To: glider design team
Subject: Kick-off, underwater glider

Our ocean physics group needs an underwater glider for its own experiments. Ship time limits us to a few profiles a month, and we want continuous sections instead. We plan to build 20 a year in the institute's workshop and with outside suppliers.

**Mission**
- Profile from the surface to 1,200 m and back, and steer on the way down and up.
- Cover 500 km on one charge.
- Work in sea water from -2 to 30 °C. Weed and lost fishing line are common in our area.

**Payload**
- One pumped CTD of up to 2 kg, in clean flow. It has a titanium body 48 mm across and 315 mm long, and an insulating 10 mm plug stem with its own O-rings, through which its leads enter the hull.

**Surface and safety**
- Fix its position and exchange data by satellite and short-range radio.
- If the main supply or the controller fails at any depth, it must still surface and report where it is.

**Handling**
- No more than 75 kg ready to launch.
- With antenna, wings and fins off, it must fit a crate 2.3 m long inside. The span must stay under 1.35 m to pass our workboat's stern gate.
- The boat lifts it in slings, but the crew first catches it with a tag line. The line's attachment must take a 330 N snatch from the side and 660 N straight up.
- Charging and switching on happen on deck, without opening the pressure hull.

**Power**
- 24 V nominal, 75 W at most, to suit our bench supplies and chargers.

**Cost**
- Aim for 25,000 euros each in parts and shop time, without the CTD. We can't spread expensive tooling over 20 units a year, so each special tool has to earn its place.

# The design

**What 1,200 m asks**

The sea presses with 1,025 × 9.81 × 1,200 = 12.1 MPa. That load sizes the hull and every seal, and it makes each moving shaft through the wall expensive. The other hard limit is balance. A glider must weigh what it displaces, so each kilogram of hull is taken from battery or ballast.

**A framed tube in four lengths**

The hull is aluminium 6061-T6, 220 mm outside with an 8 mm wall. Hoop stress is 12.1 × 110 / 8 = 166 MPa, against 276 at yield. Titanium would save mass, but the cost aim rules it out.

Buckling decides the rest. The longest section is 585 mm. Between its end rings a plain tube would buckle elastically at about 21 MPa, close to the 20 MPa at which its wall yields, so a little out-of-roundness would take much of the margin. A 9 mm wall would cure that, but one more millimetre over the two long sections adds about 1.6 kg. Five bonded ring frames, 8 mm wide, weigh about 0.13 kg each and do the same job, so the frames win. They are bonded in because ribs can't easily be turned so deep inside a long tube. The short middle section has its ribs turned in one piece, and these also take the blind threads for wings and CTD.

Sections meet on joint rings with 205 mm spigots and two 3.53 mm O-rings each. Six M5 screws in each spigot sit outboard of the seals in blind threads. A 40 mm stern cap carries the ports. I estimate 220 MPa at the edges of its holes, of the CTD's bore and of the frames' cable slots.

**A litre of oil**

Moving 0.5 L either side of neutral gives about 5 N of drive each way. A screw-driven piston working directly against the sea would face 36 kN on only 30 cm², with a stroke of 333 mm. A small pump spreads that work over time. At 0.3 mL a turn and 12.1 MPa it needs 12.1 × 0.3 / 2π = 0.58 N m in theory and about 0.72 with losses; the 42 mm gearmotor gives 0.8. At 420 rpm the full litre takes 8 minutes.

Inside, a rolling diaphragm on a 120 mm piston has about 125 cm² of working area, so ±40 mm of travel moves ±0.5 L. Outside, a rubber bladder lies round the tail boom in the flooded stern. It is moulded at its full 1.1 L, so it never has to stretch. At the surface a solenoid valve opens, and 0.3 bar of vacuum in the hull draws the oil back without the pump.

**Steering with the battery**

A rudder needs a sealed shaft. Even a 6 mm one is pushed in with 12.1 × 28 = 340 N, and fishing line could jam the blade. I move the battery instead, which keeps both drives dry. The pack has 168 cells and weighs about 11 kg with its carriage.

- **Pitch.** The pack slides ±50 mm on two 10 mm rails. Standing on end it asks 11 × 9.81 = 108 N. A 0.25 N m motor on a Tr12 × 2 screw gives 2π × 0.25 / 0.002 × 0.26 = 204 N.
- **Roll.** The cradle turns ±90°. The pack's centre of mass lies an estimated 14 mm below the axis, so it asks 11 × 9.81 × 0.014 = 1.5 N m. The same size of motor, through a single-start worm and a 40-tooth wheel, gives 0.25 × 40 × 0.3 = 3 N m.

Screw and worm lock themselves, so holding an angle costs no energy. The pack's section is a horseshoe of 90 mm radius round the rails, which clears the frames by 2.5 mm. A 6806 bearing carries the rear of the cradle. A self-aligning 1201 in front lets the shaft slide as the sea shortens the hull.

**Coming up without the controller**

A 1 kg brass weight sits low in the flooded stern. It displaces 0.12 L, so dropping it gains 0.88 kg of lift. With all the oil inside the glider is 0.51 kg heavy, which leaves 0.37 kg upward. A burn-wire is simpler, but each trial consumes it. I use a 6 mm bronze pin drawn by a motor-driven nut, which gives 2π × 0.25 / 0.0008 × 0.18 = 350 N. The release board has its own 12 V battery and watches the controller's heartbeat. After the drop it lends that battery to the controller and the radios.

**Tail, antenna and tag line**

An aerial in a fin would be washed by every wave. A mast ends 1.06 m behind the hull, and at the surface the battery runs forward to tip the nose down and lift it. The crate rules out a fixed mast, so this one slides into the boom, plugs into a connector in the stern cap and is held by a union nut.

The tag line's load must bypass the plastic fairing. It runs from the eye through a cap, a 9.5 mm aluminium fin and a 20 mm post to the boom. A 330 N side snatch bends the eye's two 9.5 mm legs over 94 mm, which gives 330 × 94 / (2 × 85) = 182 MPa.

**Wings, sensor and wires**

The wings are 8 mm phenolic laminate, painted, on brackets below their roots. Aluminium would weigh twice as much, about 1.1 kg more for the pair. The CTD lies over the wing roots in nylon saddles, which keep its titanium off the aluminium hull.

Battery and pitch wires leave through the yoke's hollow shaft, where they twist along the axis. The bow's wires run through slots in the ring frames, outside the battery's sweep. Three coaxial leads go aft to the antenna.

**Processes for twenty a year**

Hull and drive parts are turned or milled from stock, and the aluminium ones are anodised. Fairings, saddles and other shaped plastic fittings are printed in PA12, so the curved shapes need no moulds. Thin flat parts and the tray are laser-cut. Only the two nitrile bladders get moulds, because nothing from stock rolls or folds like them. Motors, pump, valves, bearings, lead screw, connectors and radios are bought.

**Building and opening it**

Everything builds forward from the stern cap: release, valve block, pump and reservoir, then the aft hull, the electronics tray and the middle section. The battery cradle is finished on the bench and slid into its own section. The bow closes the hull and vacuum is drawn. Fairings, fins, wings and antenna follow. A hatch with two screws gives access to the main switch plug, the charging port and the vacuum port. Notches at each joint take levers.

**Against the brief**

- **1,200 m:** to be tested. The wall has margin, but the estimated 220 MPa at hole and slot edges leaves only 1.25 to yield.
- **500 km:** to be tested. A dive costs about 67 W × 8 min = 9 Wh. At a 30° slope it covers 4.2 km, so 120 dives take 1,070 of the pack's 2,016 Wh for pumping alone. Even without trim, the other 946 Wh run 6 W of electronics for only 158 hours, in which 500 km asks 0.88 m/s. The average draw under way and the speed must be worked out before release.
- **Steering both ways:** drives met, with 3 N m for 1.5 and 204 N for 108. Turning circle to be tested.
- **-2 to 30 °C, weed and line:** to be tested. No moving part of the steering meets the water, but a line can still catch on wings, fins and eye.
- **CTD up to 2 kg, in clean flow:** to be tested. The balance allows for a 1.15 kg unit; a 2 kg one means taking out 0.85 kg of trim plates, which lie 206 mm lower. That costs 0.85 × 206 / 67.7 = 2.6 mm of the 4.3 mm righting height and stays open: denser or lower ballast must win it back, and the heel with the battery rolled must be worked out.
- **Position and data at the surface:** to be tested in waves.
- **Surfacing and reporting after a failure:** missed in part. With the main supply dead, the reserve battery drops the weight and runs controller and radios. With the controller dead, the glider surfaces but stays silent, because the radios run through that board. The release board must get its own 5 V supply and data lines to the GPS receiver and satellite modem, so that it can send the position alone; whether the reserve battery lasts for that has to be worked out. A leak of over a third of a litre, or surface water 6 g a litre lighter than it is trimmed for, would use up the 0.37 kg of lift unless the pump still works. The drop weight must therefore be heavier, by an amount to be worked out from the lightest surface water on its routes and an allowance for leaks, and of a denser metal, as cap and bladder leave it no room to grow. Each 100 g that it takes over from the rear trim plates, which lie 910 mm further forward, costs 0.1 × 910 / 11 = 8 mm of the pack's 50 mm forward travel, so the remaining plates must move toward the bow and the dive angle must then be checked.
- **75 kg:** met. Displacing 66 L, it must weigh 66 × 1.025 = 67.7 kg; that is 4% over my own 65 kg budget.
- **2.3 m crate:** met, 2.02 m even with the eye on.
- **1.35 m span:** met, 1.20 m.
- **24 V, 75 W:** not shown yet. The pump takes 2.8 × 24 = 67 W and the electronics about 6 W, which makes 73 W. With only 2 W to spare on an estimate, the draw must be measured, and the pump slowed if it is over. Firmware must keep trim motors and satellite bursts out of that time. On a full pack of 29.4 V the pump alone would take 2.8 × 29.4 = 82 W. The controller must therefore read the pack's voltage and have the driver board chop the pump's supply to an average of 24 V, which is 24 / 29.4 = 82% on a full pack and holds the pump at 67 W. A 75 W charger is set to 2.5 A, where it gives 2.5 × 29.4 = 73.5 W.
- **Tag line:** to be tested. The side snatch puts 182 MPa on the eye, against 276 at yield, and the 660 N upward pull an estimated 175, but the cap's 5 mm cheeks and the screwed joints still need a pull test. The eye yields at about 500 N from the side, so it is no hoisting point.
- **Slings:** met, with over 500 mm of bare tube behind the CTD and 585 mm ahead of it.
- **Deck charging and switching:** met through the hatch, whose 104 × 72 mm opening lies over both ports.
- **25,000 euros:** not costed; quotes and shop hours have to be added up first. Aluminium, printed fairings, shared motor sizes and only two moulds serve it.

Three weak spots remain. Righting height is small, an estimated 4.3 mm, so trim needs care. The pitch gearhead's side-load rating must be confirmed before ordering. The latch must be closed at reduced drive and backed off half a turn, or its thread may jam.

I have yet to work the release board's radio link and the heavier drop weight into the model that follows. Both hold up its release for building.

design.py (build123d, millimetres) builds the pieces and their assembly, and ends with product, the parts list, where each made piece names the folder of its shop programs. Its other words: bodies: what moves as one, the first standing still; joins: how the copies of a body hold; joints: a tree, each at 0 in the pose drawn; after: joints that move first; holds_by: the pair that keeps a setting, or hand, or load; couples: gears, screws, belts and cables; springs: their two ends; order: each copy with the way it comes from, and how far; show: about six seconds of the product at work; comes_out: pulls right out; flexes: a piece that bends as the hinge; yearly: how many are made in a year; spec: the ratings, loads, sizes and flows of such a product; drives: what moves each axis; tools: tool points with their payload; balances: it walks, flies, swims or balances; unit: two parts of one bought reducer or screw; harnesses: wires and cables with their ends, holds and runs, cut to length. Part 1 of 5:

FILE: design.py
"""Sea-Wing underwater glider, 1200 m: ring-stiffened pressure hull, rolling and sliding battery, oil buoyancy drive.

x runs forward from the middle of the hull; y and z of the sizes count from the hull's axis.
Round pieces are built about their own z, which lies along the hull, with their x to port and their y up.
"""
from math import acos, cos, hypot, pi, radians, degrees, sin, sqrt, tan
from typing import NamedTuple

from build123d import *


# ---- Outside
HULL_R, NOSE_X, STERN_X, NOSE_L = 110, 995, -995, 250
STERN_LINE = [(-746, HULL_R), (-800, 104), (-860, 87), (-930, 56), (STERN_X, 20)]  # x, radius
FAIRING_WALL, STERN_WALL, FAIRING_LAP, PRINT_PLAY = 3, 6, 14, 0.2
HATCH_X, HATCH_SIZE, HATCH_OPENING, HATCH_T = -804, (128, 84, 14), (104, 72, 10), 3.5  # width, length, corner: a hand's way to the plugs
HATCH_SCREW, HATCH_VENT_X, NOSE_VENT_X, VENT_D = (-826, 35), (-774, -804), 879, 8  # the screws' x and degrees from the top; air vents
WING_ROOT, WING_TIP = (110.5, 90, -70), (600, -70, -165)  # y, leading edge, trailing edge
WING_SECTION = (8, 14, 32)  # thickness, length of the round nose, length of the bevel
EDGE_LAND = 1.4
FIN_X, FIN_SWEEP, FIN_SECTION = -892, 15, (6, 8, 14)  # the fins' middle line meets the axis at FIN_X
FIN_ROOT, FIN_TIP = (84, 63), (320, 38)  # height, chord
# The upper fin carries the eye. A tag line's snatch of 330 N from the side bends eye and fin to 180 MPa and the post to 110, of 276 at yield; in the fin's plane they bear the glider's weight.
UPPER_FIN_T, UPPER_FIN_ROOT = 9.53, (112, 60)  # its thickness and its tang
SHOE_ROWS = [(40, 98, 24), (150, 78, 20)]  # height, chord, thickness
SHOE_SEAT, SHOE_SLOPE, SHOE_FOOT = (-908, 67), 24, (116, 68, 7)  # the foot's length, width and thickness
SHOE_BOLTS, SHOE_GRIP = [(-888, 17), (-924, 21)], 9.5  # x and degrees from the fin, on both sides of it
POST_TOP, POST_T, POST_EDGE_R, POST_TOE, POST_HEEL = SHOE_ROWS[1][0], SHOE_ROWS[1][2], 8, 78, (64, 40)  # heights at which its leading edge ends, and its trailing edge runs out aft
POST_THROAT, POST_NECK, POST_BLEND, POST_PLAY = (-935, 50), 24, 12, 0.4  # where it clears the bladder
POST_HUB_X, POST_HUB_FLATS, POST_HUB_SIZE, POST_EAR, POST_SLIT, PINCH_Y = (-974, -948), 27, (32, 37), 27, 1.6, -21.5  # the hub's height and width
FIN_CAP_SIZE, FIN_CAP_ENDS, FIN_SLOT = (50, POST_T), (-33, 30), UPPER_FIN_T + 0.15  # chord, thickness; its ends count from the eye's feet
EYE_WIRE, EYE_R, EYE_FOOT, EYE_LEG = 9.525, 14, 329, 110
EYE_SOCKET_D, EYE_CROSS_D, EYE_SCREW_UP = 10.1, 4.8, 8  # the sockets and the legs' holes (ISO 273 coarse) take +-0.5 in the bent eye's span
MAST_D, MAST_WALL, MAST_L = 19.05, 3, 990  # its first 215 lie in the boom
SOCKET_D, SOCKET_L = 32, 58
RADOME_D, RADOME_L, RADOME_BORE, RADOME_GRIP = 30, 255, 14, 45
BULB_D, BULB_L = 46, 55
CTD_X, CTD_Z, CTD_R, CTD_HOUSING_L, CTD_GUARD_L = -215, 137, 24, 185, 130
AXIS_Z = FIN_TIP[0]

# ---- Pressure hull: at 12.1 MPa its wall bears 150 MPa, 0.54 of yield, and the stern cap 130; the edges of the cap's holes, the CTD's bore and the frames' slots 220; it buckles at 22 MPa or more
RING_X = (-205, 95, 690)
LAND, SPIGOT_L, SEAL_R, RING_BORE_R, BAY_R = 10, 36, 102.5, 87, 102  # spigots 205 H8/f7
MOUTH_R, MOUTH_L = SEAL_R + 0.8, 12  # the O-rings pass the screw holes untouched
SPIGOT_R, COLLAR_R = SEAL_R - 0.05, MOUTH_R - 0.05
RING_HALF, HOLLOW_R, HOLLOW_W = LAND / 2 + SPIGOT_L, 95, 16  # rings and cap are hollowed to leave weight for low ballast
CORD, GROOVE_W, GROOVE_R, GROOVES = 3.53, 4.8, SEAL_R - 2.8, (17, 25.5)  # ISO 3601 radial seals
HULL_SCREWS, HULL_SCREW_IN, RING_TAP_R = 6, 9, 93
# No boring bar reaches the middle of the long modules: they are honed tube, and their ribs are rings bonded in
RIB_R, RIB_W, BUOYANCY_RIB_X, ATTITUDE_RIB_X = 92.5, 8, (-575, -454), (265, 393, 521)
RIB_CABLE_Z, RIB_CABLE_D, RIB_CABLE_L, RIB_CABLE_EDGE = 97.4, 4.3, 8, 0.5  # a slot for the wires, which lies along the hoop, and the chamfer of its mouths
RIB_BOSS_W, RIB_BOSS_L, RIB_BOSS_BLEND = 16, 32, 10  # a boss round the slot: its width, its length at the foot, and the radius with which it runs out
PRY_D, PRY_DEPTH, PRY_R = 12.7, 2.5, 104.5  # notches for two levers at each joint, and the radius of their floor
MID_RIB_R, MID_RIB_W, MID_RIB_X = 88.9, (14, 20, 14), (-140, -50, 40)
STEM_BOSS_L, STEM_BOSS_TURN, STEM_BOSS_BLEND = 76, 52, 50  # a boss round the CTD's bore: its length, and at how many degrees from the top and with what radius it runs out
CAP_X, CAP_T, CAP_SEAT_R = -760, 40, 104
CAP_SHOULDER, CAP_BOSS_R, CAP_BOSS_H = 30, 12, 3
BOW_X, BOW_L, BOW_FLOOR, BOW_SEAT_R = RING_X[2] + LAND / 2, 179, 157, 88
BUOYANCY_X, MID_X, ATTITUDE_X = CAP_X + CAP_SHOULDER, RING_X[0] + LAND / 2, RING_X[1] + LAND / 2
BUOYANCY_L, MID_L, ATTITUDE_L = (ring - LAND / 2 - x for ring, x in zip(RING_X, (BUOYANCY_X, MID_X, ATTITUDE_X)))
PORT_D, PORT_PITCH, PORT_STEM_L = 11.11, 1.27, 46  # 7/16-20 UNF
STERN_PORTS = {"vacuum": (40, 58), "switch": (0, 74), "charge": (-40, 58), "depth": (62, 20), "vent": (-62, 20)}
PORT_RING, PORT_GLAND = (12.42, 1.78), (8, 1.35)  # AS568-014 face seal; its groove's radius and depth
SHELL_D, CHARGE_SHELL_D = 15.5, 12  # the charger's plug goes on no other port
ALTIMETER_Z, ALTIMETER_BOLT_Y, ALTIMETER_FLANGE = -12, 27, 8
STEM_D, STEM_SEALS, STEM_COLLAR_R, STEM_SEAT = 10, (33, 38), 11, 18
FINE_CORD, FINE_GROOVE = 1.5, (2, 1.25)  # width, depth
FACE_SEAL = (11, 1.15)  # counterbore for an O-ring 8 x 1.5, and its depth
OIL_GLAND = (8, 12)  # a groove for the same ring, whose two walls back it against the sea and against the oil
BRACKET_L, BRACKET_FOOT, BRACKET_TONGUE, BRACKET_SCREW_Z = 110, (117, -29), (150, -12), -19  # outer corners: y, z
SADDLE_W, SADDLE_L, STRAP_T, STRAP_GAP = 70, 18, 3, 0.6

# ---- Attitude unit
ROLL, PITCH, PACK_X = 90, 50, 402
COVER_R, COVER_FLANGE, COVER_T, COVER_CABLE_Z, COVER_CABLE_D = 100, 6, 10, 71, 26
REAR_COVER_X = RING_X[1] + RING_HALF + COVER_FLANGE - COVER_T
FRONT_COVER_X = RING_X[2] - RING_HALF - COVER_FLANGE
CAGE_L, PLATE_T, ROD_SOCKET = 404, 8, 3
CAGE_X = (PACK_X - CAGE_L / 2, PACK_X + CAGE_L / 2)
RAIL_D, RAIL_Y, TIE_Z, TIE_D = 10, 23, 62, 11.11
RAIL_L = CAGE_L - 2 * (PLATE_T - ROD_SOCKET)
STRIKER_R, STRIKER_L, STRIKER_TURN, BUFFER_Z = 40, 53.5, ROLL + 8, -27  # the switch trips 2 degrees past the range
STOP_TURN, STOP_D, STOP_L, STOP_ARM = ROLL + 6, 5, 18, 20  # here a side of the yoke meets a pin: 280 N at the drive's peak
SCREW_D, SCREW_LEAD, BEARING_POCKET = 12, 2, 5  # Tr12 x 2: 3.3 degrees of lead, self-locking
BEVEL_MODULE, BEVEL_TEETH, BEVEL_BACK = 0.8, 20, 16
YOKE_L, YOKE_W, YOKE_LEG, YOKE_LOW, YOKE_TOP, YOKE_BRIDGE, YOKE_RIM, YOKE_BORE = 54, 42, 6, -18, 22, 3, 4, 12
YOKE_R = 32.8
YOKE_X, APEX_X = CAGE_X[0] - YOKE_L, CAGE_X[0] - YOKE_LEG - BEVEL_BACK
YOKE_SHAFT_L, YOKE_COLLAR, KEY_W, KEY_L, KEY_Z, KEY_FLOOR, KEY_ROOF = 43, 7, 4, 16, -22, 7.5, 11.8  # DIN 6885 A
WORM_MODULE, WORM_D, WORM_L, WHEEL_TEETH, WHEEL_W, WHEEL_L, BACKLASH = 1, 16, 18, 40, 10, 28, 0.12
WORM_LEAD, WORM_ROOT_GAP, LEAD_ANGLE = pi * WORM_MODULE, 0.7, 3.58  # self-locking
WHEEL_X = YOKE_X - YOKE_COLLAR - WHEEL_L
WORM_X, WORM_Z = WHEEL_X + WHEEL_W / 2, -(WORM_D + WHEEL_TEETH * WORM_MODULE) / 2
SEAT_Y, SEAT_CHEEKS, SEAT_HALF, SEAT_BASE = (-23, 22), (7, 6.5), 12.5, (-52, -41)
CELL_D, CELL_PITCH, CELL_ROW, TIER_L, TIERS = 18.2, 18.5, 16, 67, 4  # 42 cells 18650 to a tier
PACK_R, CHANNEL_W, CHANNEL_FLOOR, PACK_L, END_PLATE_T = 90, 72, -22, TIER_L * TIERS, 4.76
PACK_RODS = [(69, 46), (-69, 46), (-19, -78), (19, -78)]
MOUNT_W, MOUNT_T, BLOCK_H, BUSH_L, SLIDER_SPAN, NUT_BLOCK_L = 70, 8, 28, 29, 150, 20
PITCH_POT, PITCH_POT_L, POT_TAIL, CAGE_CABLE = (13, 33), 160, 9, (-12, 38)

# ---- Buoyancy drive: 0.3 mL a turn at 420 rpm; the piston sweeps 0.5 L each way
OIL_STROKE = 40
MANIFOLD_W, MANIFOLD_Z, MANIFOLD_T = 132, (-57, -9), 42
SEA_GALLERY, TANK_GALLERY, PUMP_GALLERY = (-25, 11), (-32, 25), (-39, 11)  # height, distance from the cap
VALVE_Y, FILTER_Y, CHECK_Y, RELIEF_Y, SEA_PORT = -50, -23, 30, 52, (0, -22)
PUMP, PUMP_W, PUMP_L, PUMP_BOLTS, PUMP_PILOT, BELL_L, BELL_WALL = (14, -33), 48, 44, 18.5, 42, 44, 5
COUPLING_L, COUPLING_SCREWS, COUPLING_IN, FILTER_L = 28, (6, 22), 7, 112
FRAME_RODS, FRAME_D, FRAME_L = [(68, 42), (-68, 42), (-47, -65), (47, -65)], 9.52, 263
MANIFOLD_X = CAP_X + CAP_T
PUMP_X, BASE_X = MANIFOLD_X + MANIFOLD_T, MANIFOLD_X + FRAME_L
BASE_R, BASE_T, NOTCH_R, CAN_R, CAN_FOOT_R, CAN_L, CAN_ROD_R = RIB_R - 0.5, 7, 87, 66, 74, 140, 80
CAN_X, CAN_SKIN = BASE_X + BASE_T, CAN_R + 2
# The valve opens only at the surface. Should it weep at depth, the outer bladder lies empty on the boom with the piston 5 short of the lid, and the can sees no sea pressure.
SKIN, FOLD_SKIN, PISTON_R, PISTON_L, PISTON_IN, FOLD_IN, PISTON_ROD_L = 1.5, 0.6, 60, 48, 45, 70, 166
SPRING_D, SPRING_WIRE, SPRING_COILS, SPRING_FREE = 42, 2.5, 12, 184  # 23 to 60 N, of which the fold takes 5 to roll: the oil always presses it open
PISTON_HEAD, PISTON_RECESS, LID_RECESS, ROD_SEAT = 5, 1.5, 2, 2
SPRING_L, RECESS_R = CAN_L + LID_RECESS - PISTON_IN - PISTON_HEAD + PISTON_RECESS, SPRING_D / 2 + 0.25
LID_R, LID_T, LID_BOSS, OIL_POT, OIL_POT_L = 88, 6, 30, (34, 0), 112
PIPE_D, PIPE_WALL, PIPE_L = 6.35, 0.9, 107
BOOM_L, BOOM_R, BOOM_BODY_R, BOOM_BODY_L, BOOM_BORE = CAP_X - STERN_X + 0.5, 15, 27, 62, 19.5
BOOM_SPIGOT_R, BOOM_SPIGOT_L, BOOM_PITCH, BOOM_RECESS, OIL_WAY_D, OIL_OUTLET_D = 13, 21, 1.5, 16, 5, 2.5  # the spigot is M26 x 1.5
CONE_R, CONE_SLOPE, FERRULE_R, FERRULE_END, SOCKET_SCREW_Z = 11.5, tan(radians(30)), 11.9, 48, 35  # a 60 degree seat in the boom's mouth
MAST_KEY, MAST_KEY_Z, MAST_BUSH = (3, 6), BOOM_L + 4, (22.22, 15.9)  # diameter and length of each; the key's place along the boom
BLADDER_L, BLADDER_WALL, NECK_L = 138, 2, 14
BLADDER_BELLY, BLADDER_BLEND = [(68, 24), (68, 66), (44, 120)], 12  # radius and length, inside: moulded full, it holds 1.1 L unstretched
WEIGHT_X, WEIGHT_D, WEIGHT_Z, LATCH_Z, LATCH_STROKE = -794, 58, (-100, -45), -72, 10
PIN_D, PIN_REACH, PIN_SEALS, PIN_SHOULDER, PIN_END, PIN_THREAD = 6, 12, (-26, -21), 7.5, 26, 5  # the latch's lengths count forward from the stern cap's inner face
LATCH_KEY, LATCH_KEY_Z, LATCH_NUT_Z, LATCH_BEARING_Z, LATCH_MOTOR_Z = (2.5, 20), 4, (19.5, 49.5), 22, 53
CUP_R, CUP_Z, CUP_THREAD, CUP_BORE, CUP_FLOOR = 14, 13, 25, 21.8, 3
WEIGHT_GROOVE, WEIGHT_CONE, WEIGHT_POCKET, GUIDE_WALL, GUIDE_L = 8, 14, (17, 43), 3.5, 56
EJECTOR_D, EJECTOR_WIRE, EJECTOR_COILS, EJECTOR_FREE, EJECTOR_L = 16, 1.2, 14, 94, WEIGHT_POCKET[1] + 1  # 20 N, and 5 N as the weight leaves its guide
TRIM_R, TRIM_CHORD_Z, TRIM_T, TRIM_COUNTS = 86, -58, 6.35, (14, 5)  # plates on the front and on the rear cover
TRIM_ROD_R, TRIM_ROD_TURN, TRIM_SWING, TRIM_SET = 73, 8, 14, -8  # degrees: the plates swing on their rods to take out a list

# ---- Electronics
TRAY_X, TRAY_Z, TRAY_L, TRAY_W, TRAY_T, TRAY_LIP, TRAY_NECK = RING_X[0] + RING_HALF, -20, 216, 150, 3.04, 20, 120
TRAY_BEND, TRAY_LIP_FROM, STANDOFF_H, BOARD_T = 4, 16, 8, 1.6
BOARDS = {"controller": (102, 76, 116), "driver": (174, 56, 116), "release": (100, 40, 50)}  # middle along the tray, length, width
LINK_NETS = "GND GND +5V +5V BEACON +12V PUMP VALVE VSENSE +3V3 PITCH_1 PITCH_2 PITCH_POT PACK_TEMP ROLL_1 ROLL_2 ROLL_END +12V_ROLL"
RELEASE_NETS = "HEARTBEAT DROP GND - BEACON GND"
SOCKETS = {  # JST series, place on the board (x, y, turn), nets from pin 1
    "driver": {"J1": ("VH", (18, -28, 90), "BAT GND"), "J2": ("VH", (6, -42, 90), "GND CHARGE +24V BAT"), "J3": ("VH", (-19, -37, 90), "+24V_VALVE VALVE_LOW - +24V_PUMP PUMP_LOW"),
               "J4": ("XH", (18, 39, 90), "ROLL_A ROLL_B +12V_ROLL ROLL_END GND"), "J5": ("XH", (18, 15, 90), "PITCH_A PITCH_B PACK_TEMP +3V3 PITCH_POT GND"), "J6": ("PHD", (-20, 0, 90), LINK_NETS)},
    "controller": {"J1": ("PHD", (22, 0, 90), LINK_NETS), "J2": ("PH", (-28, -38, 90), "+5V_LINKS SAT_TX SAT_RX GND"), "J3": ("PH", (-28, 4, 90), "+5V_LINKS UHF_TX UHF_RX GND"),
                   "J4": ("PH", (-28, 41, 90), "+5V_LINKS GPS_TX GPS_RX GND"), "J5": ("PH", (28, -40, 90), "+12V_CTD - CTD_TX CTD_RX GND"),
                   "J6": ("PH", (28, 34, 90), "+12V_ALT ALT_TX ALT_RX GND +3V3 SDA SCL GND +3V3 ROLL_POT GND LEAK GND"), "J7": ("PH", (-8, 50, 0), "+3V3 DEPTH GND +3V3 OIL_POT GND LEAK GND"),
                   "J8": ("PH", (-18, -48, 90), RELEASE_NETS)},
    "release": {"J1": ("XH", (13, 0, 90), "RESERVE GND"), "J2": ("XH", (-13, 0, 90), "LATCH_B - LATCH_A"), "J3": ("PH", (-3, 20, 0), RELEASE_NETS)},
}
MODULE_X, MODULE_L = 33, 44
MODULES = {"satellite": (-38, 41, 13), "radio": (4, 36, 11), "gps": (41, 30, 10)}  # y, width, height
RESERVE_X, RESERVE_SIZE, GROMMET_D, GROMMET_PANEL = 172, (48, 70, 18), 12, 3

FORE, AFT, PORT, STARBOARD, UP, DOWN = (1, 0, 0), (-1, 0, 0), (0, 1, 0), (0, -1, 0), (0, 0, 1), (0, 0, -1)
PLUS_X, MINUS_X, PLUS_Y, MINUS_Y, PLUS_Z, MINUS_Z = FORE, AFT, PORT, STARBOARD, UP, DOWN
ON = (Align.CENTER, Align.CENTER, Align.MIN)
UNDER = (Align.CENTER, Align.CENTER, Align.MAX)
COARSE = {2.5: 0.45, 3: 0.5, 4: 0.7, 5: 0.8, 6: 1}
CLEARANCE = {2.5: 2.9, 3: 3.4, 4: 4.5, 5: 5.5}  # ISO 273
BEARINGS = {"608": (8, 12.5, 22, 7), "626": (6, 10.2, 19, 6), "6806": (30, 34.2, 42, 7), "1201": (12, 18.5, 32, 10), "6901": (12, 15.8, 24, 6), "MR128": (8, 9.1, 12, 3.5)}  # bore, inner ring, outside, width
POINT = tan(radians(31))  # height of a drill's point over its radius
BOND = 0.075  # epoxy gap a side


# ---------------------------------------------------------------- Shared features
class Drilled(NamedTuple):
    """A hole from its mouth inward. kind: drill, flat, ream or tap. depth: of the full diameter. sink: the countersink's diameter."""
    at: tuple
    along: tuple
    d: float
    depth: float
    kind: str = "drill"
    through: bool = True
    sink: float = 0
    pitch: float = 0
    thread: float = 0

    @property
    def core(self):
        return round(self.d - self.pitch + 0.01, 1) if self.pitch else self.d

    @property
    def mouth(self):
        return Location(Plane(self.at, z_dir=-Vector(self.along)))


def clear(at, along, size, depth, sunk=False):
    return Drilled(at, along, CLEARANCE[size], depth, sink=2.24 * size * sunk)


def tapped(at, along, size, thread, pitch=None, through=False):
    pitch = pitch or COARSE[size]
    return Drilled(at, along, size, thread + (0 if through else 2 * pitch), "tap", through, 0, pitch, thread)


def port(at, along, wall):
    return Drilled(at, along, PORT_D, wall, "tap", True, 0, PORT_PITCH, 15)


def polar(r, count, start=0):
    return [(r * cos(radians(start + 360 * k / count)), r * sin(radians(start + 360 * k / count))) for k in range(count)]


def radial(r, z, count, start=0):
    """Mouths and inward directions round a cylinder."""
    return [((r * u, r * v, z), (-u, -v, 0)) for u, v in polar(1, count, start)]


def corners(x, y):
    return [(x, y), (-x, y), (-x, -y), (x, -y)]


def contour(*points):
    """Half section for a revolve about z, from (radius, z) or (radius, z, chamfer)."""
    outline = []
    for before, here, after in zip((points[-1], *points), points, (*points[1:], points[0])):
        spot = Vector(*here[:2])
        outline += [spot + (Vector(*other[:2]) - spot).normalized() * here[2] for other in (before, after)] if len(here) > 2 else [spot]
    return Face(Wire.make_polygon([(p.X, 0, p.Y) for p in outline]))


def groove(r, root, start, end):
    return [(r, start), (root, start), (root, end), (r, end)]


def stud(size, length, z=0):
    """A threaded end below z, with its relief."""
    return [(0, z - length), (size / 2, z - length, 0.6), (size / 2, z - 2), (size / 2 - 0.7, z - 2), (size / 2 - 0.7, z)]


def drill(*tables, lead=1.0):
    """Cuts holes into the part being built; lead clears a curved or sunken mouth."""
    cutters = []
    for hole in (hole for table in tables for hole in table):
        r, deep = hole.core / 2, hole.depth + 0.5 * hole.through
        side = [(r, lead)]
        if hole.sink:
            side = [(hole.sink / 2, lead), (hole.sink / 2, 0), (r, r - hole.sink / 2)]
        elif hole.thread >= hole.depth:
            side, r = [(hole.d / 2, lead)], hole.d / 2
        elif hole.thread:
            side = [(hole.d / 2, lead), (hole.d / 2, -hole.thread), (r, -hole.thread)]
        tip = 0 if hole.through or hole.kind == "flat" else r * POINT
        cutters.append(Solid.revolve(contour((0, lead), *side, (r, -deep), (0, -deep - tip)), 360, Axis.Z).moved(hole.mouth))
    add(cutters, mode=Mode.SUBTRACT)


def hexagon(flats, start, end, mode=Mode.ADD):
    add(Solid.extrude(Face(Wire.make_polygon([(x, y, start) for x, y in polar(flats / sqrt(3), 6)])), (0, 0, end - start)), mode=mode)


def flank(module, teeth, backlash):
    """Radius and half angle of a 20 degree involute tooth, from root to tip."""
    pitch_r = module * teeth / 2
    base = pitch_r * cos(radians(20))
    unrolled = lambda r: tan(acos(min(base / r, 1))) - acos(min(base / r, 1))
    return [(r, (pi * module / 2 - backlash) / (2 * pitch_r) + unrolled(pitch_r) - unrolled(r)) for r in (pitch_r + module * h for h in (-1.25, -0.7, -0.2, 0.4, 1))]


def toothed(side, teeth, z, turn=0):
    tooth = [(r, -a) for r, a in side] + side[::-1]
    return Face(Wire.make_polygon([(r * cos(a + radians(turn + 360 * k / teeth)), r * sin(a + radians(turn + 360 * k / teeth)), z) for k in range(teeth) for r, a in tooth]))


def spot(x, y=0, z=0):
    return [x, y, AXIS_Z + z]


def at(x, y=0, z=0, way=FORE, across=None):
    """A place in the hull, with the piece's z along way."""
    return Location(Plane(tuple(spot(x, y, z)), across or {FORE: PORT, AFT: STARBOARD}.get(way, FORE), way))


def seated(places, holes):
    return [place * hole.mouth for place in (places if isinstance(places, list) else [places]) for hole in holes]


# ---------------------------------------------------------------- Pressure hull
def spigot(shoulder):
    """From the shoulder to the end: the screws' collar, two O-ring grooves and a 20 degree lead-in."""
    seals = [p for g in GROOVES for p in groove(SPIGOT_R, GROOVE_R, shoulder + g, shoulder + g + GROOVE_W)]
    return [(HULL_R, shoulder, 0.4), (COLLAR_R, shoulder), (COLLAR_R, shoulder + MOUTH_L), (SPIGOT_R, shoulder + MOUTH_L + 0.8), *seals, (SPIGOT_R, shoulder + SPIGOT_L - 2), (SPIGOT_R - 0.7, shoulder + SPIGOT_L)]


SEAL_BORE = [(HULL_R, 0, 0.4), (MOUTH_R + 0.5, 0), (MOUTH_R, 1.4), (MOUTH_R, MOUTH_L + 0.5), (SEAL_R, MOUTH_L + 2.7), (SEAL_R, SPIGOT_L + 1), (BAY_R, SPIGOT_L + 2)]


def spigot_taps(z):
    return [tapped(*mouth, 5, 10.5) for mouth in radial(COLLAR_R, z, HULL_SCREWS)]


def shell_holes(*heights):
    return [clear(*mouth, 5, HULL_R - MOUTH_R, sunk=True) for z in heights for mouth in radial(HULL_R, z, HULL_SCREWS)]


def tube_holes(length):
    return shell_holes(HULL_SCREW_IN, length - HULL_SCREW_IN)


def pry_notches(shoulder, side):
    return [Drilled((*p, shoulder), (0, 0, -side), PRY_D, PRY_DEPTH, "flat", False) for p in polar(PRY_R + PRY_D / 2, 2, 30)]


def tube_wall(length, ribs=()):
    return contour(*SEAL_BORE, *[p for z, w in ribs for p in groove(BAY_R, MID_RIB_R, z - w / 2, z + w / 2)], *[(r, length - z, *c) for r, z, *c in SEAL_BORE[::-1]])


def make_attitude_module():
    with BuildPart() as tube:
        revolve(tube_wall(ATTITUDE_L), Axis.Z)
        drill(tube_holes(ATTITUDE_L))
    return tube.part


def make_buoyancy_module():
    with BuildPart() as tube:
        revolve(tube_wall(BUOYANCY_L), Axis.Z)
        drill(tube_holes(BUOYANCY_L))
    return tube.part


RIB_EDGES = [(RIB_R, 0.8), (BAY_R - BOND, 0.5)]  # radius, chamfer


def frame_ring(width):
    return contour(*[(r, -width / 2, size) for r, size in RIB_EDGES], *[(r, width / 2, size) for r, size in RIB_EDGES[::-1]])


def make_ring_frame():
    """The bow's wires are threaded through it, out of the battery's reach; the boss carries the hoop load past their slot."""
    with BuildPart() as frame:
        revolve(frame_ring(RIB_BOSS_W), Axis.Z)
        with BuildSketch(Plane.XZ):
            Rectangle(RIB_BOSS_L, RIB_BOSS_W)
            with Locations(*corners(RIB_BOSS_L / 2, RIB_W / 2 + RIB_BOSS_BLEND)):
                Circle(RIB_BOSS_BLEND, mode=Mode.SUBTRACT)
        extrude(amount=-HULL_R, mode=Mode.INTERSECT)
        revolve(frame_ring(RIB_W), Axis.Z)
        with BuildSketch(), Locations((0, RIB_CABLE_Z)):
            SlotOverall(RIB_CABLE_L, RIB_CABLE_D)
        extrude(amount=RIB_BOSS_W, both=True, mode=Mode.SUBTRACT)
        chamfer([edge for face in frame.faces().filter_by(Plane.XY) for mouth in face.inner_wires() for edge in mouth.edges()], RIB_CABLE_EDGE)
    return frame.part


SADDLE_SCREW_Y = 14
MID_TAPS = [  # blind, over the ribs
    *[tapped((s * sqrt(HULL_R ** 2 - BRACKET_SCREW_Z ** 2), BRACKET_SCREW_Z, x - MID_X), (-s, 0, 0), 5, 13) for s in (1, -1) for x in MID_RIB_X[1:]],
    *[tapped((s * SADDLE_SCREW_Y, sqrt(HULL_R ** 2 - SADDLE_SCREW_Y ** 2), x - MID_X), MINUS_Y, 5, 10) for s in (1, -1) for x in MID_RIB_X[::2]]]
STEM_HOLE = [Drilled((0, HULL_R, MID_RIB_X[1] - MID_X), MINUS_Y, STEM_D, HULL_R - MID_RIB_R, "ream", sink=STEM_D + 1.6)]


def mid_wall(widths):
    return tube_wall(MID_L, [(x - MID_X, w) for x, w in zip(MID_RIB_X, widths)])


def make_mid_module():
    centre = Vector(0, BAY_R - STEM_BOSS_BLEND)
    with BuildPart() as tube:
        revolve(mid_wall(MID_RIB_W), Axis.Z)
        with BuildSketch(Plane.XY.offset(MID_RIB_X[1] - MID_X)):
            Polygon((0, 0), *[Vector(0, 2 * HULL_R).rotate(Axis.Z, s * STEM_BOSS_TURN) for s in (-1, 1)], align=None)
            Circle(BAY_R + 1, mode=Mode.INTERSECT)
            Circle(MID_RIB_R, mode=Mode.SUBTRACT)
            with Locations(*[centre.rotate(Axis.Z, s * STEM_BOSS_TURN) for s in (1, -1)]):
                Circle(STEM_BOSS_BLEND, mode=Mode.SUBTRACT)
        extrude(amount=STEM_BOSS_L / 2, both=True)
        drill(tube_holes(MID_L), MID_TAPS, STEM_HOLE)
    return tube.part


RING_TAPS = polar(RING_TAP_R, 6, 30)
RING_HOLES = [*spigot_taps(LAND / 2 + HULL_SCREW_IN), *spigot_taps(-LAND / 2 - HULL_SCREW_IN), *[tapped((x, y, s * RING_HALF), (0, 0, -s), 4, 11.5) for s in (1, -1) for x, y in RING_TAPS]]
RING_NOTCHES = [*pry_notches(LAND / 2, 1), *pry_notches(-LAND / 2, -1)]


def make_joint_ring():
    half = [*spigot(LAND / 2), (RING_BORE_R, RING_HALF, 0.8), (RING_BORE_R, HOLLOW_W / 2), (HOLLOW_R, HOLLOW_W / 2)]
    with BuildPart() as ring:
        revolve(contour(*half, *[(r, -z, *c) for r, z, *c in half[::-1]]), Axis.Z)
        drill(RING_HOLES, RING_NOTCHES)
    return ring.part


def nose_r(x):
    return HULL_R * sqrt(1 - ((x - NOSE_X + NOSE_L) / NOSE_L) ** 2)


NOSE_SEAM_X = BOW_X + BOW_L - FAIRING_LAP
BOW_ANODE, STERN_ANODE = (0, 48), (68, -18)
BOW_PROBE, STERN_PROBE, PROBE_L = (0, -50), (26, -76), 12  # water runs to one in a dive, to the other in a climb
COMPASS, COMPASS_SIZE = (0, 28), (33, 24, 12)  # on the bulkhead, 240 or more from the steel that rolls and slides
COMPASS_HOLES = [clear((s * (COMPASS_SIZE[0] / 2 - 5), 0, COMPASS_SIZE[2]), MINUS_Z, 3, COMPASS_SIZE[2]) for s in (1, -1)]
BOW_HOLES = [*shell_holes(HULL_SCREW_IN), *[tapped(*mouth, 4, 10.5) for mouth in radial(BOW_SEAT_R, BOW_L - FAIRING_LAP / 2, 4, 45)],
             Drilled((0, ALTIMETER_Z, BOW_L), MINUS_Z, 11.2, BOW_L - BOW_FLOOR), *[tapped((s * ALTIMETER_BOLT_Y, ALTIMETER_Z, BOW_L), MINUS_Z, 4, 9.5) for s in (1, -1)],
             tapped((*BOW_ANODE, BOW_L), MINUS_Z, 5, 10)]
BOW_FLOOR_TAPS = [tapped((*p, BOW_FLOOR), PLUS_Z, 3, 9) for p in (BOW_PROBE, *[(hole.at[0], COMPASS[1]) for hole in COMPASS_HOLES])]


def make_bow_module():
    """The start of the nose's curve, closed by a haunched bulkhead."""
    start, seam = NOSE_X - NOSE_L - BOW_X, NOSE_SEAM_X - BOW_X
    with BuildPart() as bow:
        with BuildSketch(Plane.XZ):
            with BuildLine():
                curve = TangentArc((HULL_R, start), (nose_r(NOSE_SEAM_X), seam), tangent=(0, 1))
                Polyline(curve @ 1, (BOW_SEAT_R, seam), (BOW_SEAT_R, BOW_L - 1), (BOW_SEAT_R - 1, BOW_L), (0, BOW_L), (0, 0), (HULL_R - 0.4, 0), (HULL_R, 0.4), curve @ 0)
            make_face()
        revolve(axis=Axis.Z)
        revolve(contour((0, 0), *SEAL_BORE[1:], (BAY_R, 58), (99.5, 95), (92, 124), (78, 144), (55, BOW_FLOOR), (0, BOW_FLOOR)), Axis.Z, mode=Mode.SUBTRACT)
        drill(BOW_HOLES, BOW_FLOOR_TAPS)
    return bow.part


BOOM_BOLTS, GUIDE_BOLTS = polar(33.5, 6), [(38, -70), (-38, -70)]
LATCH_D, LATCH_SEALS = 12, (3 - CAP_T, 7.5 - CAP_T)
LATCH_HOLES = [tapped((0, LATCH_Z, CAP_T), MINUS_Z, 16, 12, 1.5), Drilled((0, LATCH_Z, CAP_T), MINUS_Z, LATCH_D, CAP_T, "ream")]
CAP_HOLES = [*spigot_taps(CAP_SHOULDER + HULL_SCREW_IN), *[tapped(*mouth, 4, 8) for mouth in radial(CAP_SEAT_R, FAIRING_LAP / 2, 6, 30)],
             *[port((*p, 0), PLUS_Z, CAP_T) for p in STERN_PORTS.values()], *[tapped((*p, 0), PLUS_Z, 5, 11.5) for p in (*BOOM_BOLTS, STERN_ANODE)],
             *[tapped((*p, 0), PLUS_Z, 4, 8.5) for p in GUIDE_BOLTS], *[tapped((*p, CAP_T), MINUS_Z, 6, 11.5) for p in FRAME_RODS],
             port((0, 0, -CAP_BOSS_H), PLUS_Z, CAP_BOSS_H + CAP_T), Drilled((*SEA_PORT, CAP_T), MINUS_Z, OIL_WAY_D, CAP_T), tapped((*STERN_PROBE, CAP_T), MINUS_Z, 3, 7), *LATCH_HOLES]
CAP_NOTCHES = pry_notches(CAP_SHOULDER, 1)
MANIFOLD_BOLTS = [(-26, -15), (54, -15), (-54, -50), (-26, -50)]
CAP_HOLES += [tapped((*p, CAP_T), MINUS_Z, 5, 9.5) for p in MANIFOLD_BOLTS]


def make_stern_cap():
    """A plate without counterbores. Its boss centres the boom and carries the antenna's connector, where the dry hull ends."""
    with BuildPart() as cap:
        revolve(contour((0, -CAP_BOSS_H), (CAP_BOSS_R - 0.05, -CAP_BOSS_H, 0.5), (CAP_BOSS_R - 0.05, 0), (CAP_SEAT_R, 0, 1), (CAP_SEAT_R, FAIRING_LAP), (HULL_R, FAIRING_LAP, 0.4),
                        *spigot(CAP_SHOULDER), (HOLLOW_R, CAP_SHOULDER + SPIGOT_L), (HOLLOW_R - 4, CAP_T + 5), (RING_BORE_R, CAP_T + 4), (RING_BORE_R, CAP_T), (0, CAP_T)), Axis.Z)
        drill(CAP_HOLES, CAP_NOTCHES)
    return cap.part


def face_groove():
    """Round a port's stem, for the O-ring that bears on the hull."""
    revolve(contour(*groove(PORT_D / 2, PORT_GLAND[0], 0, PORT_GLAND[1])), Axis.Z, mode=Mode.SUBTRACT)


def sealed_stem(d, starts):
    return [p for z in starts for p in groove(d / 2 - 0.025, d / 2 - FINE_GROOVE[1], z, z + FINE_GROOVE[0])]


def make_vacuum_plug():
    with BuildPart() as plug:
        Cylinder(PORT_D / 2, 12, align=UNDER)
        Cylinder(9.5, 3, align=ON)
        hexagon(14, 3, 9)
        face_groove()
    return plug.part


def make_hull_vent():
    """The sea and the hull's vacuum hold its poppet shut; gas from inside lifts it."""
    with BuildPart() as vent:
        Cylinder(PORT_D / 2, 12, align=UNDER)
        hexagon(19, 0, 9)
        face_groove()
        revolve(contour((0, 9), (9, 9), *groove(9, 8, 14, 15), (9, 18, 1), (0, 18)), Axis.Z)
        drill([Drilled((0, 0, -12), PLUS_Z, 6, 24, through=False)])
    return vent.part


def make_leak_probe():
    with BuildPart() as probe:
        Cylinder(1.5, 5, align=UNDER)
        hexagon(8, 0, PROBE_L)
        with Locations((2.8, 0, PROBE_L), (-2.8, 0, PROBE_L)):
            Cylinder(0.5, 4, align=ON)
    return probe.part


# ---------------------------------------------------------------- Fairings, flooded
NOSE_HOLES = [clear(*mouth, 4, 7, sunk=True) for mouth in radial(BOW_SEAT_R + 6.6, FAIRING_LAP / 2, 4, 45)]
NOSE_VENTS = [Drilled(*mouth, VENT_D, 8) for mouth in radial(nose_r(NOSE_VENT_X), NOSE_VENT_X - NOSE_SEAM_X, 2, 90)]  # at the highest and the lowest point of its room


def make_nose_fairing():
    centre = NOSE_X - NOSE_L - NOSE_SEAM_X
    with BuildPart() as nose:
        with BuildSketch(Plane.XZ):
            with Locations((0, centre)):
                Ellipse(HULL_R, NOSE_L)
            Rectangle(HULL_R, NOSE_L, align=Align.MIN, mode=Mode.INTERSECT)
            with BuildSketch(mode=Mode.SUBTRACT):
                with Locations((0, centre)):
                    Ellipse(HULL_R - FAIRING_WALL, NOSE_L - FAIRING_WALL)
                Rectangle(2 * (BOW_SEAT_R + PRINT_PLAY), 2 * NOSE_L, mode=Mode.INTERSECT)
        revolve(axis=Axis.Z)
        Cylinder(3, NOSE_L, align=ON, mode=Mode.SUBTRACT)  # flood hole
        with Locations(Location((0, ALTIMETER_Z, 66), (60, 0, 0))):
            Cylinder(24, HULL_R, align=ON, mode=Mode.SUBTRACT)  # the altimeter's window
        drill(NOSE_HOLES, NOSE_VENTS, lead=5)
    return nose.part


# Fins and stern fairings are built with x forward from FIN_X and y away from the axis.
def stern_curve(inset):
    return Edge.make_spline([Vector(x - FIN_X, r - inset) for x, r in STERN_LINE], [Vector(-1, 0), Vector(-1, -0.6)])


def on_stern(x, turn, inside=False):
    """A mouth on the stern's wall, so many degrees from the fin, and the way into the wall."""
    curve = stern_curve(STERN_WALL * inside)
    mouth = curve.find_intersection_points(Axis((x - FIN_X, 0, 0), PLUS_Y))[0]
    way = curve.tangent_at(mouth).rotate(Axis.Z, -90 if inside else 90)
    return tuple(mouth.rotate(Axis.X, turn)), tuple(way.rotate(Axis.X, turn))


def deeper(hole, by):
    return tuple(Vector(hole.at) + Vector(hole.along) * by), hole.along


SHOE_PLANE = Plane((SHOE_SEAT[0] - FIN_X, SHOE_SEAT[1], 0), (cos(radians(SHOE_SLOPE)), sin(radians(SHOE_SLOPE)), 0), (-sin(radians(SHOE_SLOPE)), cos(radians(SHOE_SLOPE)), 0))
TAIL_X, BED_TURN = POST_HUB_X[1], 45
POST_HUB, POST_HUB_L = (sum(POST_HUB_X) / 2 - FIN_X, 0), POST_HUB_X[1] - POST_HUB_X[0]
SHOE_HOLES = [clear(*on_stern(x, s * turn, inside=True), 5, SHOE_GRIP, sunk=True) for x, turn in SHOE_BOLTS for s in (1, -1)]  # heads flush, toward the bladder
SHOE_NUT_SEATS = [hole.mouth * Location((0, 0, -SHOE_GRIP), (180, 0, 0)) for hole in SHOE_HOLES]
HATCH_HOLES = [clear(*on_stern(HATCH_SCREW[0], s * HATCH_SCREW[1]), 4, HATCH_T, sunk=True) for s in (1, -1)]
HATCH_INSERT_HOLES = [Drilled(*deeper(hole, HATCH_T), 5, 10) for hole in HATCH_HOLES]
STERN_HOLES = [clear((CAP_X + FAIRING_LAP / 2 - FIN_X, (HULL_R - 0.3) * v, (HULL_R - 0.3) * u), (0, -v, -u), 4, 6, sunk=True) for u, v in polar(1, 6, 30)[:3]]
TAIL_HOLES = [Drilled((TAIL_X - 10 - FIN_X, 5, z), MINUS_Y, 4.6, 5) for z in (27, -27)]
INSERT_HOLES = [Drilled((h.at[0], 0, h.at[2]), PLUS_Y, 5, 11, through=False) for h in TAIL_HOLES]


def fin_middle(height):
    return -height * tan(radians(FIN_SWEEP))


def streamlined(rows):
    return [Face(Wire.make_ellipse(chord / 2, thick / 2, Plane((fin_middle(y), y, 0), PLUS_X, PLUS_Y))) for y, chord, thick in rows]


def shoe_edge(side, height):
    """A point of the leading (1) or the trailing (-1) edge that shoe and post share."""
    (low, long, _), (high, short, _) = SHOE_ROWS
    return fin_middle(height) + side * (long + (short - long) * (height - low) / (high - low)) / 2, height


def post_room():
    """The post's way through the fairing and its collar."""
    aft = POST_HUB_X[0] - FIN_X - POST_PLAY
    with BuildPart() as room:
        with BuildSketch():
            Polygon((aft, POST_TOP), (aft, 0), *[(shoe_edge(1, y)[0] + POST_PLAY, y) for y in (0, POST_TOP)], align=None)
        extrude(amount=POST_T / 2 + POST_PLAY, both=True)
        fillet(room.edges().group_by(SortBy.LENGTH)[-1], POST_EDGE_R)
    return room.part


def stern_body(inset):
    """All that lies so far under the stern's skin."""
    skin = stern_curve(inset)
    with BuildPart() as body:
        with BuildSketch(Plane.XY.rotated((180, 0, 0))):
            with BuildLine():
                add(skin)
                Polyline(skin @ 1, ((skin @ 1).X, 0), ((skin @ 0).X, 0), skin @ 0)
            make_face()
        revolve(axis=Axis.X)
    return body.part


def stern_half():
    with BuildPart() as room:
        add(stern_body(STERN_WALL))
        split(bisect_by=Plane.YZ.offset(TAIL_X - FIN_X))
        with Locations(Plane.YZ.offset(CAP_X - FIN_X - 1)):
            Cylinder(CAP_SEAT_R + PRINT_PLAY, 2 * FAIRING_LAP, align=ON)
            Cylinder(BOOM_SPIGOT_R + PRINT_PLAY, BOOM_L, align=UNDER)
        with Locations(POST_HUB):
            Box(*[size + 2 * POST_PLAY for size in (POST_HUB_L, *POST_HUB_SIZE)])
    with BuildPart() as half:
        add(stern_body(0))
        add(room.part, mode=Mode.SUBTRACT)
        split(bisect_by=Plane.ZX)
        drill(STERN_HOLES, SHOE_HOLES)
    return half.part


def over_hatch(size, inset, play=0):
    """What stands above that depth within a rounded rectangle on top of the stern."""
    width, length, corner = size
    with BuildPart() as column:
        with BuildSketch(Plane.ZX), Locations((0, HATCH_X - FIN_X)):
            RectangleRounded(width + 2 * play, length + 2 * play, corner + play)
        extrude(amount=HULL_R + 1)
        add(stern_body(inset), mode=Mode.SUBTRACT)
    return column.part


def make_hatch():
    with BuildPart() as hatch:
        add(over_hatch(HATCH_SIZE, HATCH_T))
        add(stern_body(0), mode=Mode.INTERSECT)
        drill(HATCH_HOLES, [Drilled(*on_stern(x, 0), VENT_D, HATCH_T) for x in HATCH_VENT_X])
    return hatch.part


def cornerwise(half):
    """As it stands in the powder bed."""
    with BuildPart() as fairing:
        add(half, rotation=(BED_TURN, 0, 0))
    return fairing.part


def make_upper_stern_fairing():
    with BuildPart() as half:
        add(stern_half())
        add(over_hatch(HATCH_OPENING, 2 * STERN_WALL), mode=Mode.SUBTRACT)
        with Locations(*[hole.mouth for hole in HATCH_INSERT_HOLES]), Locations((0, 0, 1)):
            Cylinder(5.5, 11, align=UNDER)
        add(over_hatch(HATCH_SIZE, HATCH_T, 2 * PRINT_PLAY), mode=Mode.SUBTRACT)
        add(post_room(), mode=Mode.SUBTRACT)
        drill(INSERT_HOLES, HATCH_INSERT_HOLES)
    return cornerwise(half.part)


def make_lower_stern_fairing():
    with BuildPart() as half:
        add(stern_half())
        with BuildSketch(Plane.YZ.offset(POST_HUB[0])) as ears:  # room for the hub's ears and their screws
            Rectangle(2 * (POST_EAR + POST_PLAY), POST_T + 11)
            chamfer(ears.vertices(), 1.2)
        extrude(amount=POST_HUB_L / 2 + POST_PLAY, both=True, mode=Mode.SUBTRACT)
        drill(TAIL_HOLES, [Drilled((h.at[0], 45, h.at[2]), MINUS_Y, 9, 40, "flat", False) for h in TAIL_HOLES])
        drill([Drilled((WEIGHT_X - FIN_X, HULL_R, 0), MINUS_Y, WEIGHT_D + 2 * GUIDE_WALL + 2, 25)])  # the drop weight's way out
    return cornerwise(half.part)


# ---------------------------------------------------------------- Wings and fins
def foil(y, leading, trailing, section, play=0):
    """A plate's section, with a round nose and a bevelled tail."""
    thick, nose, bevel = section
    half, land = thick / 2 + play, EDGE_LAND / 2 + play
    with BuildSketch(Plane.XZ.offset(-y)) as sketch:
        Polygon((leading - nose, half), (trailing + bevel, half), (trailing - play, land), (trailing - play, -land), (trailing + bevel, -half), (leading - nose, -half), align=None)
        with Locations((leading - nose, 0)):
            Ellipse(nose + play, half)
    return sketch.sketch.face()


def fin_edges(row):
    return row[0], fin_middle(row[0]) + row[1] / 2, fin_middle(row[0]) - row[1] / 2


def fin_foils(play=0):
    return [foil(*fin_edges(row), FIN_SECTION, play) for row in (FIN_ROOT, FIN_TIP)]


BRACKET_X = sum(MID_RIB_X[1:]) / 2
WING_BOLTS = [(-36, 126), (36, 126), (0, 141)]
WING_HOLES = [clear((BRACKET_X + x, y, WING_SECTION[0] / 2), MINUS_Z, 5, WING_SECTION[0]) for x, y in WING_BOLTS]
BRACKET_HOLES = [clear((x - BRACKET_X, BRACKET_FOOT[0], BRACKET_SCREW_Z), MINUS_Y, 5, 9.5) for x in MID_RIB_X[1:]]
BRACKET_TAPS = [tapped((x, y, -WING_SECTION[0] / 2), MINUS_Z, 5, -BRACKET_TONGUE[1] - WING_SECTION[0] / 2, through=True) for x, y in WING_BOLTS]
FIN_BOLTS = [(fin_middle(130) + s, 130) for s in (10, -8)]
FIN_HOLES = [tapped((*p, FIN_SECTION[0] / 2), MINUS_Z, 4, FIN_SECTION[0], through=True) for p in FIN_BOLTS]
SHOE_SIDE_HOLES = [clear((*p, 9.5), MINUS_Z, 4, 7, sunk=True) for p in FIN_BOLTS]
EYE_PLACE = Location((fin_middle(EYE_FOOT), EYE_FOOT, 0), (0, 0, FIN_SWEEP))
UPPER_FIN_SECTION, FIN_CHEEK = (UPPER_FIN_T, *FIN_SECTION[1:]), (POST_T - FIN_SLOT) / 2
POST_BOLTS, FIN_CAP_BOLTS = [(fin_middle(134) + 12, 134, 1), (fin_middle(134) - 6, 134, -1)], [(7, -24, 1), (-2, -24, -1)]  # with the side that each comes from
POST_HOLES, FIN_CAP_HOLES = ([clear((x, y, s * POST_T / 2), (0, 0, -s), 5, FIN_CHEEK, sunk=True) for x, y, s in bolts] for bolts in (POST_BOLTS, FIN_CAP_BOLTS))
UPPER_FIN_TAPS = [tapped(tuple((place * Pos(x, y, s * UPPER_FIN_T / 2)).position), (0, 0, -s), 5, UPPER_FIN_T, through=True)
                  for place, bolts in ((Location(), POST_BOLTS), (EYE_PLACE, FIN_CAP_BOLTS)) for x, y, s in bolts]
TANG_CHORD = UPPER_FIN_ROOT[1] + (FIN_TIP[1] - UPPER_FIN_ROOT[1]) * (POST_TOP - UPPER_FIN_ROOT[0]) / (FIN_TIP[0] - UPPER_FIN_ROOT[0])
TANG_FRONT, TANG_BACK = fin_edges((POST_TOP, TANG_CHORD))[1:]
MORTISE = [(TANG_FRONT + 0.3, POST_TOP, 0), (TANG_BACK + FIN_SLOT / 2 - 0.3, POST_TOP, 0)]  # centres of its ends

PINCH_X, POST_JAW = [POST_HUB[0] + s * POST_HUB_L / 4 for s in (1, -1)], (POST_T - POST_SLIT) / 2
PINCH_HOLES = [clear((x, PINCH_Y, POST_T / 2), MINUS_Z, 5, POST_JAW) for x in PINCH_X]
PINCH_TAPS = [tapped((x, PINCH_Y, -POST_T / 2), PLUS_Z, 5, POST_JAW, through=True) for x in PINCH_X]
EYE_SOCKETS = [Drilled((s * EYE_R, FIN_CAP_ENDS[1], 0), MINUS_Y, EYE_SOCKET_D, FIN_CAP_ENDS[1], through=False, sink=EYE_SOCKET_D + 1) for s in (1, -1)]
EYE_HOLES = [clear((s * EYE_R, EYE_SCREW_UP, POST_T / 2), MINUS_Z, 4, POST_T / 2, sunk=True) for s in (1, -1)]
EYE_TAPS = [tapped((s * EYE_R, EYE_SCREW_UP, -POST_T / 2), PLUS_Z, 4, (POST_T - EYE_SOCKET_D) / 2 + 0.5, through=True) for s in (1, -1)]


def make_wing():
    with BuildPart() as wing:
        loft([foil(*row, WING_SECTION) for row in (WING_ROOT, WING_TIP)], ruled=True)
        drill(WING_HOLES)
    return wing.part


def make_wing_bracket():
    """An angle under the wing's root, hollowed to the hull. Its origin is on the hull's axis."""
    top = -WING_SECTION[0] / 2
    with BuildPart() as bracket:
        with BuildSketch(Plane.YZ):
            Polygon((100, top), (100, BRACKET_FOOT[1]), BRACKET_FOOT, (BRACKET_FOOT[0], BRACKET_TONGUE[1]), BRACKET_TONGUE, (BRACKET_TONGUE[0], top), align=None)
            Circle(HULL_R, mode=Mode.SUBTRACT)
        extrude(amount=BRACKET_L / 2, both=True)
        drill(BRACKET_HOLES, BRACKET_TAPS)
    return bracket.part


def make_fin():
    with BuildPart() as fin:
        loft(fin_foils(), ruled=True)
        drill(FIN_HOLES)
    return fin.part


def make_upper_fin():
    """Its tang is cut square in front, and drops straight into the post."""
    with BuildPart() as fin:
        loft([foil(*fin_edges(row), UPPER_FIN_SECTION) for row in (UPPER_FIN_ROOT, FIN_TIP)], ruled=True)
        split(bisect_by=Plane.YZ.offset(TANG_FRONT), keep=Keep.BOTTOM)
        drill(UPPER_FIN_TAPS)
    return fin.part


POST_LEADING = [shoe_edge(1, POST_TOE), shoe_edge(1, POST_TOP)]
POST_TRAILING = [shoe_edge(-1, POST_TOP), shoe_edge(-1, POST_HEEL[0]), (POST_HUB_X[0] - FIN_X, POST_HEEL[1])]


def post_outline():
    aft, fore = (x - FIN_X for x in POST_HUB_X)
    with BuildSketch() as outline:
        Polygon(*POST_LEADING, *POST_TRAILING, (aft, -POST_EAR), (fore, -POST_EAR), (fore, POST_NECK), (POST_THROAT[0] - FIN_X, POST_THROAT[1]), align=None)
        fillet([v for v in outline.vertices() if round(v.Y) in (POST_HEEL[0], POST_NECK, POST_THROAT[1])], POST_BLEND)
    return outline.sketch


def make_fin_post():
    """Leads the eye's load past fairing and bladder into the boom, on whose hexagon its slit hub is clamped."""
    with BuildPart() as post:
        extrude(post_outline(), POST_T / 2, both=True)
        rims = [Wire.make_polygon([(*p, s * POST_T / 2) for p in line], close=False) for line in (POST_LEADING, POST_TRAILING) for s in (1, -1)]
        fillet([e for e in post.edges() if min(rim.distance_to(e @ 0.5) for rim in rims) < 2], POST_EDGE_R)
        with Locations(POST_HUB):
            Box(POST_HUB_L, *POST_HUB_SIZE)
            Box(POST_HUB_L, POST_EAR, POST_SLIT, align=(Align.CENTER, Align.MAX, Align.CENTER), mode=Mode.SUBTRACT)
        with BuildSketch(Plane.YZ.offset(POST_HUB[0])):
            RegularPolygon(POST_HUB_FLATS / 2, 6, major_radius=False)
        extrude(amount=POST_HUB_L / 2, both=True, mode=Mode.SUBTRACT)
        with BuildSketch(Plane.XZ.offset(-POST_TOP)), Locations(((MORTISE[0][0] + MORTISE[1][0]) / 2, 0)):
            SlotCenterToCenter(MORTISE[0][0] - MORTISE[1][0], FIN_SLOT)
        extrude(amount=POST_TOP - UPPER_FIN_ROOT[0], mode=Mode.SUBTRACT)
        drill(POST_HOLES, PINCH_HOLES, PINCH_TAPS)
    return post.part


def fin_foot():
    """Follows the fairing and is bolted through it on both sides; the nuts lie in pockets."""
    with BuildPart() as foot:
        with BuildSketch(SHOE_PLANE):
            Ellipse(SHOE_FOOT[0] / 2, SHOE_FOOT[1] / 2)
        extrude(amount=20, both=True)
        add(stern_body(-SHOE_FOOT[2]), mode=Mode.INTERSECT)
        with BuildSketch(*[Plane(seat) for seat in SHOE_NUT_SEATS]):
            RegularPolygon(4 + PRINT_PLAY, 6, major_radius=False)
        extrude(amount=6, mode=Mode.SUBTRACT)
    return foot.part


def make_fin_shoe():
    with BuildPart() as shoe:
        add(fin_foot())
        loft(streamlined(SHOE_ROWS), ruled=True)
        add(stern_body(0), mode=Mode.SUBTRACT)
        extrude(fin_foils(0.15)[0], SHOE_ROWS[1][0], (fin_middle(1), 1, 0), mode=Mode.SUBTRACT)
        drill(SHOE_SIDE_HOLES, SHOE_HOLES, lead=3)
    return shoe.part


def make_fin_collar():
    """Blends the post into the fairing, and doubles the edges of the slot."""
    with BuildPart() as collar:
        add(fin_foot())
        add([stern_body(0), post_room()], mode=Mode.SUBTRACT)
        drill(SHOE_HOLES, lead=3)
    return collar.part
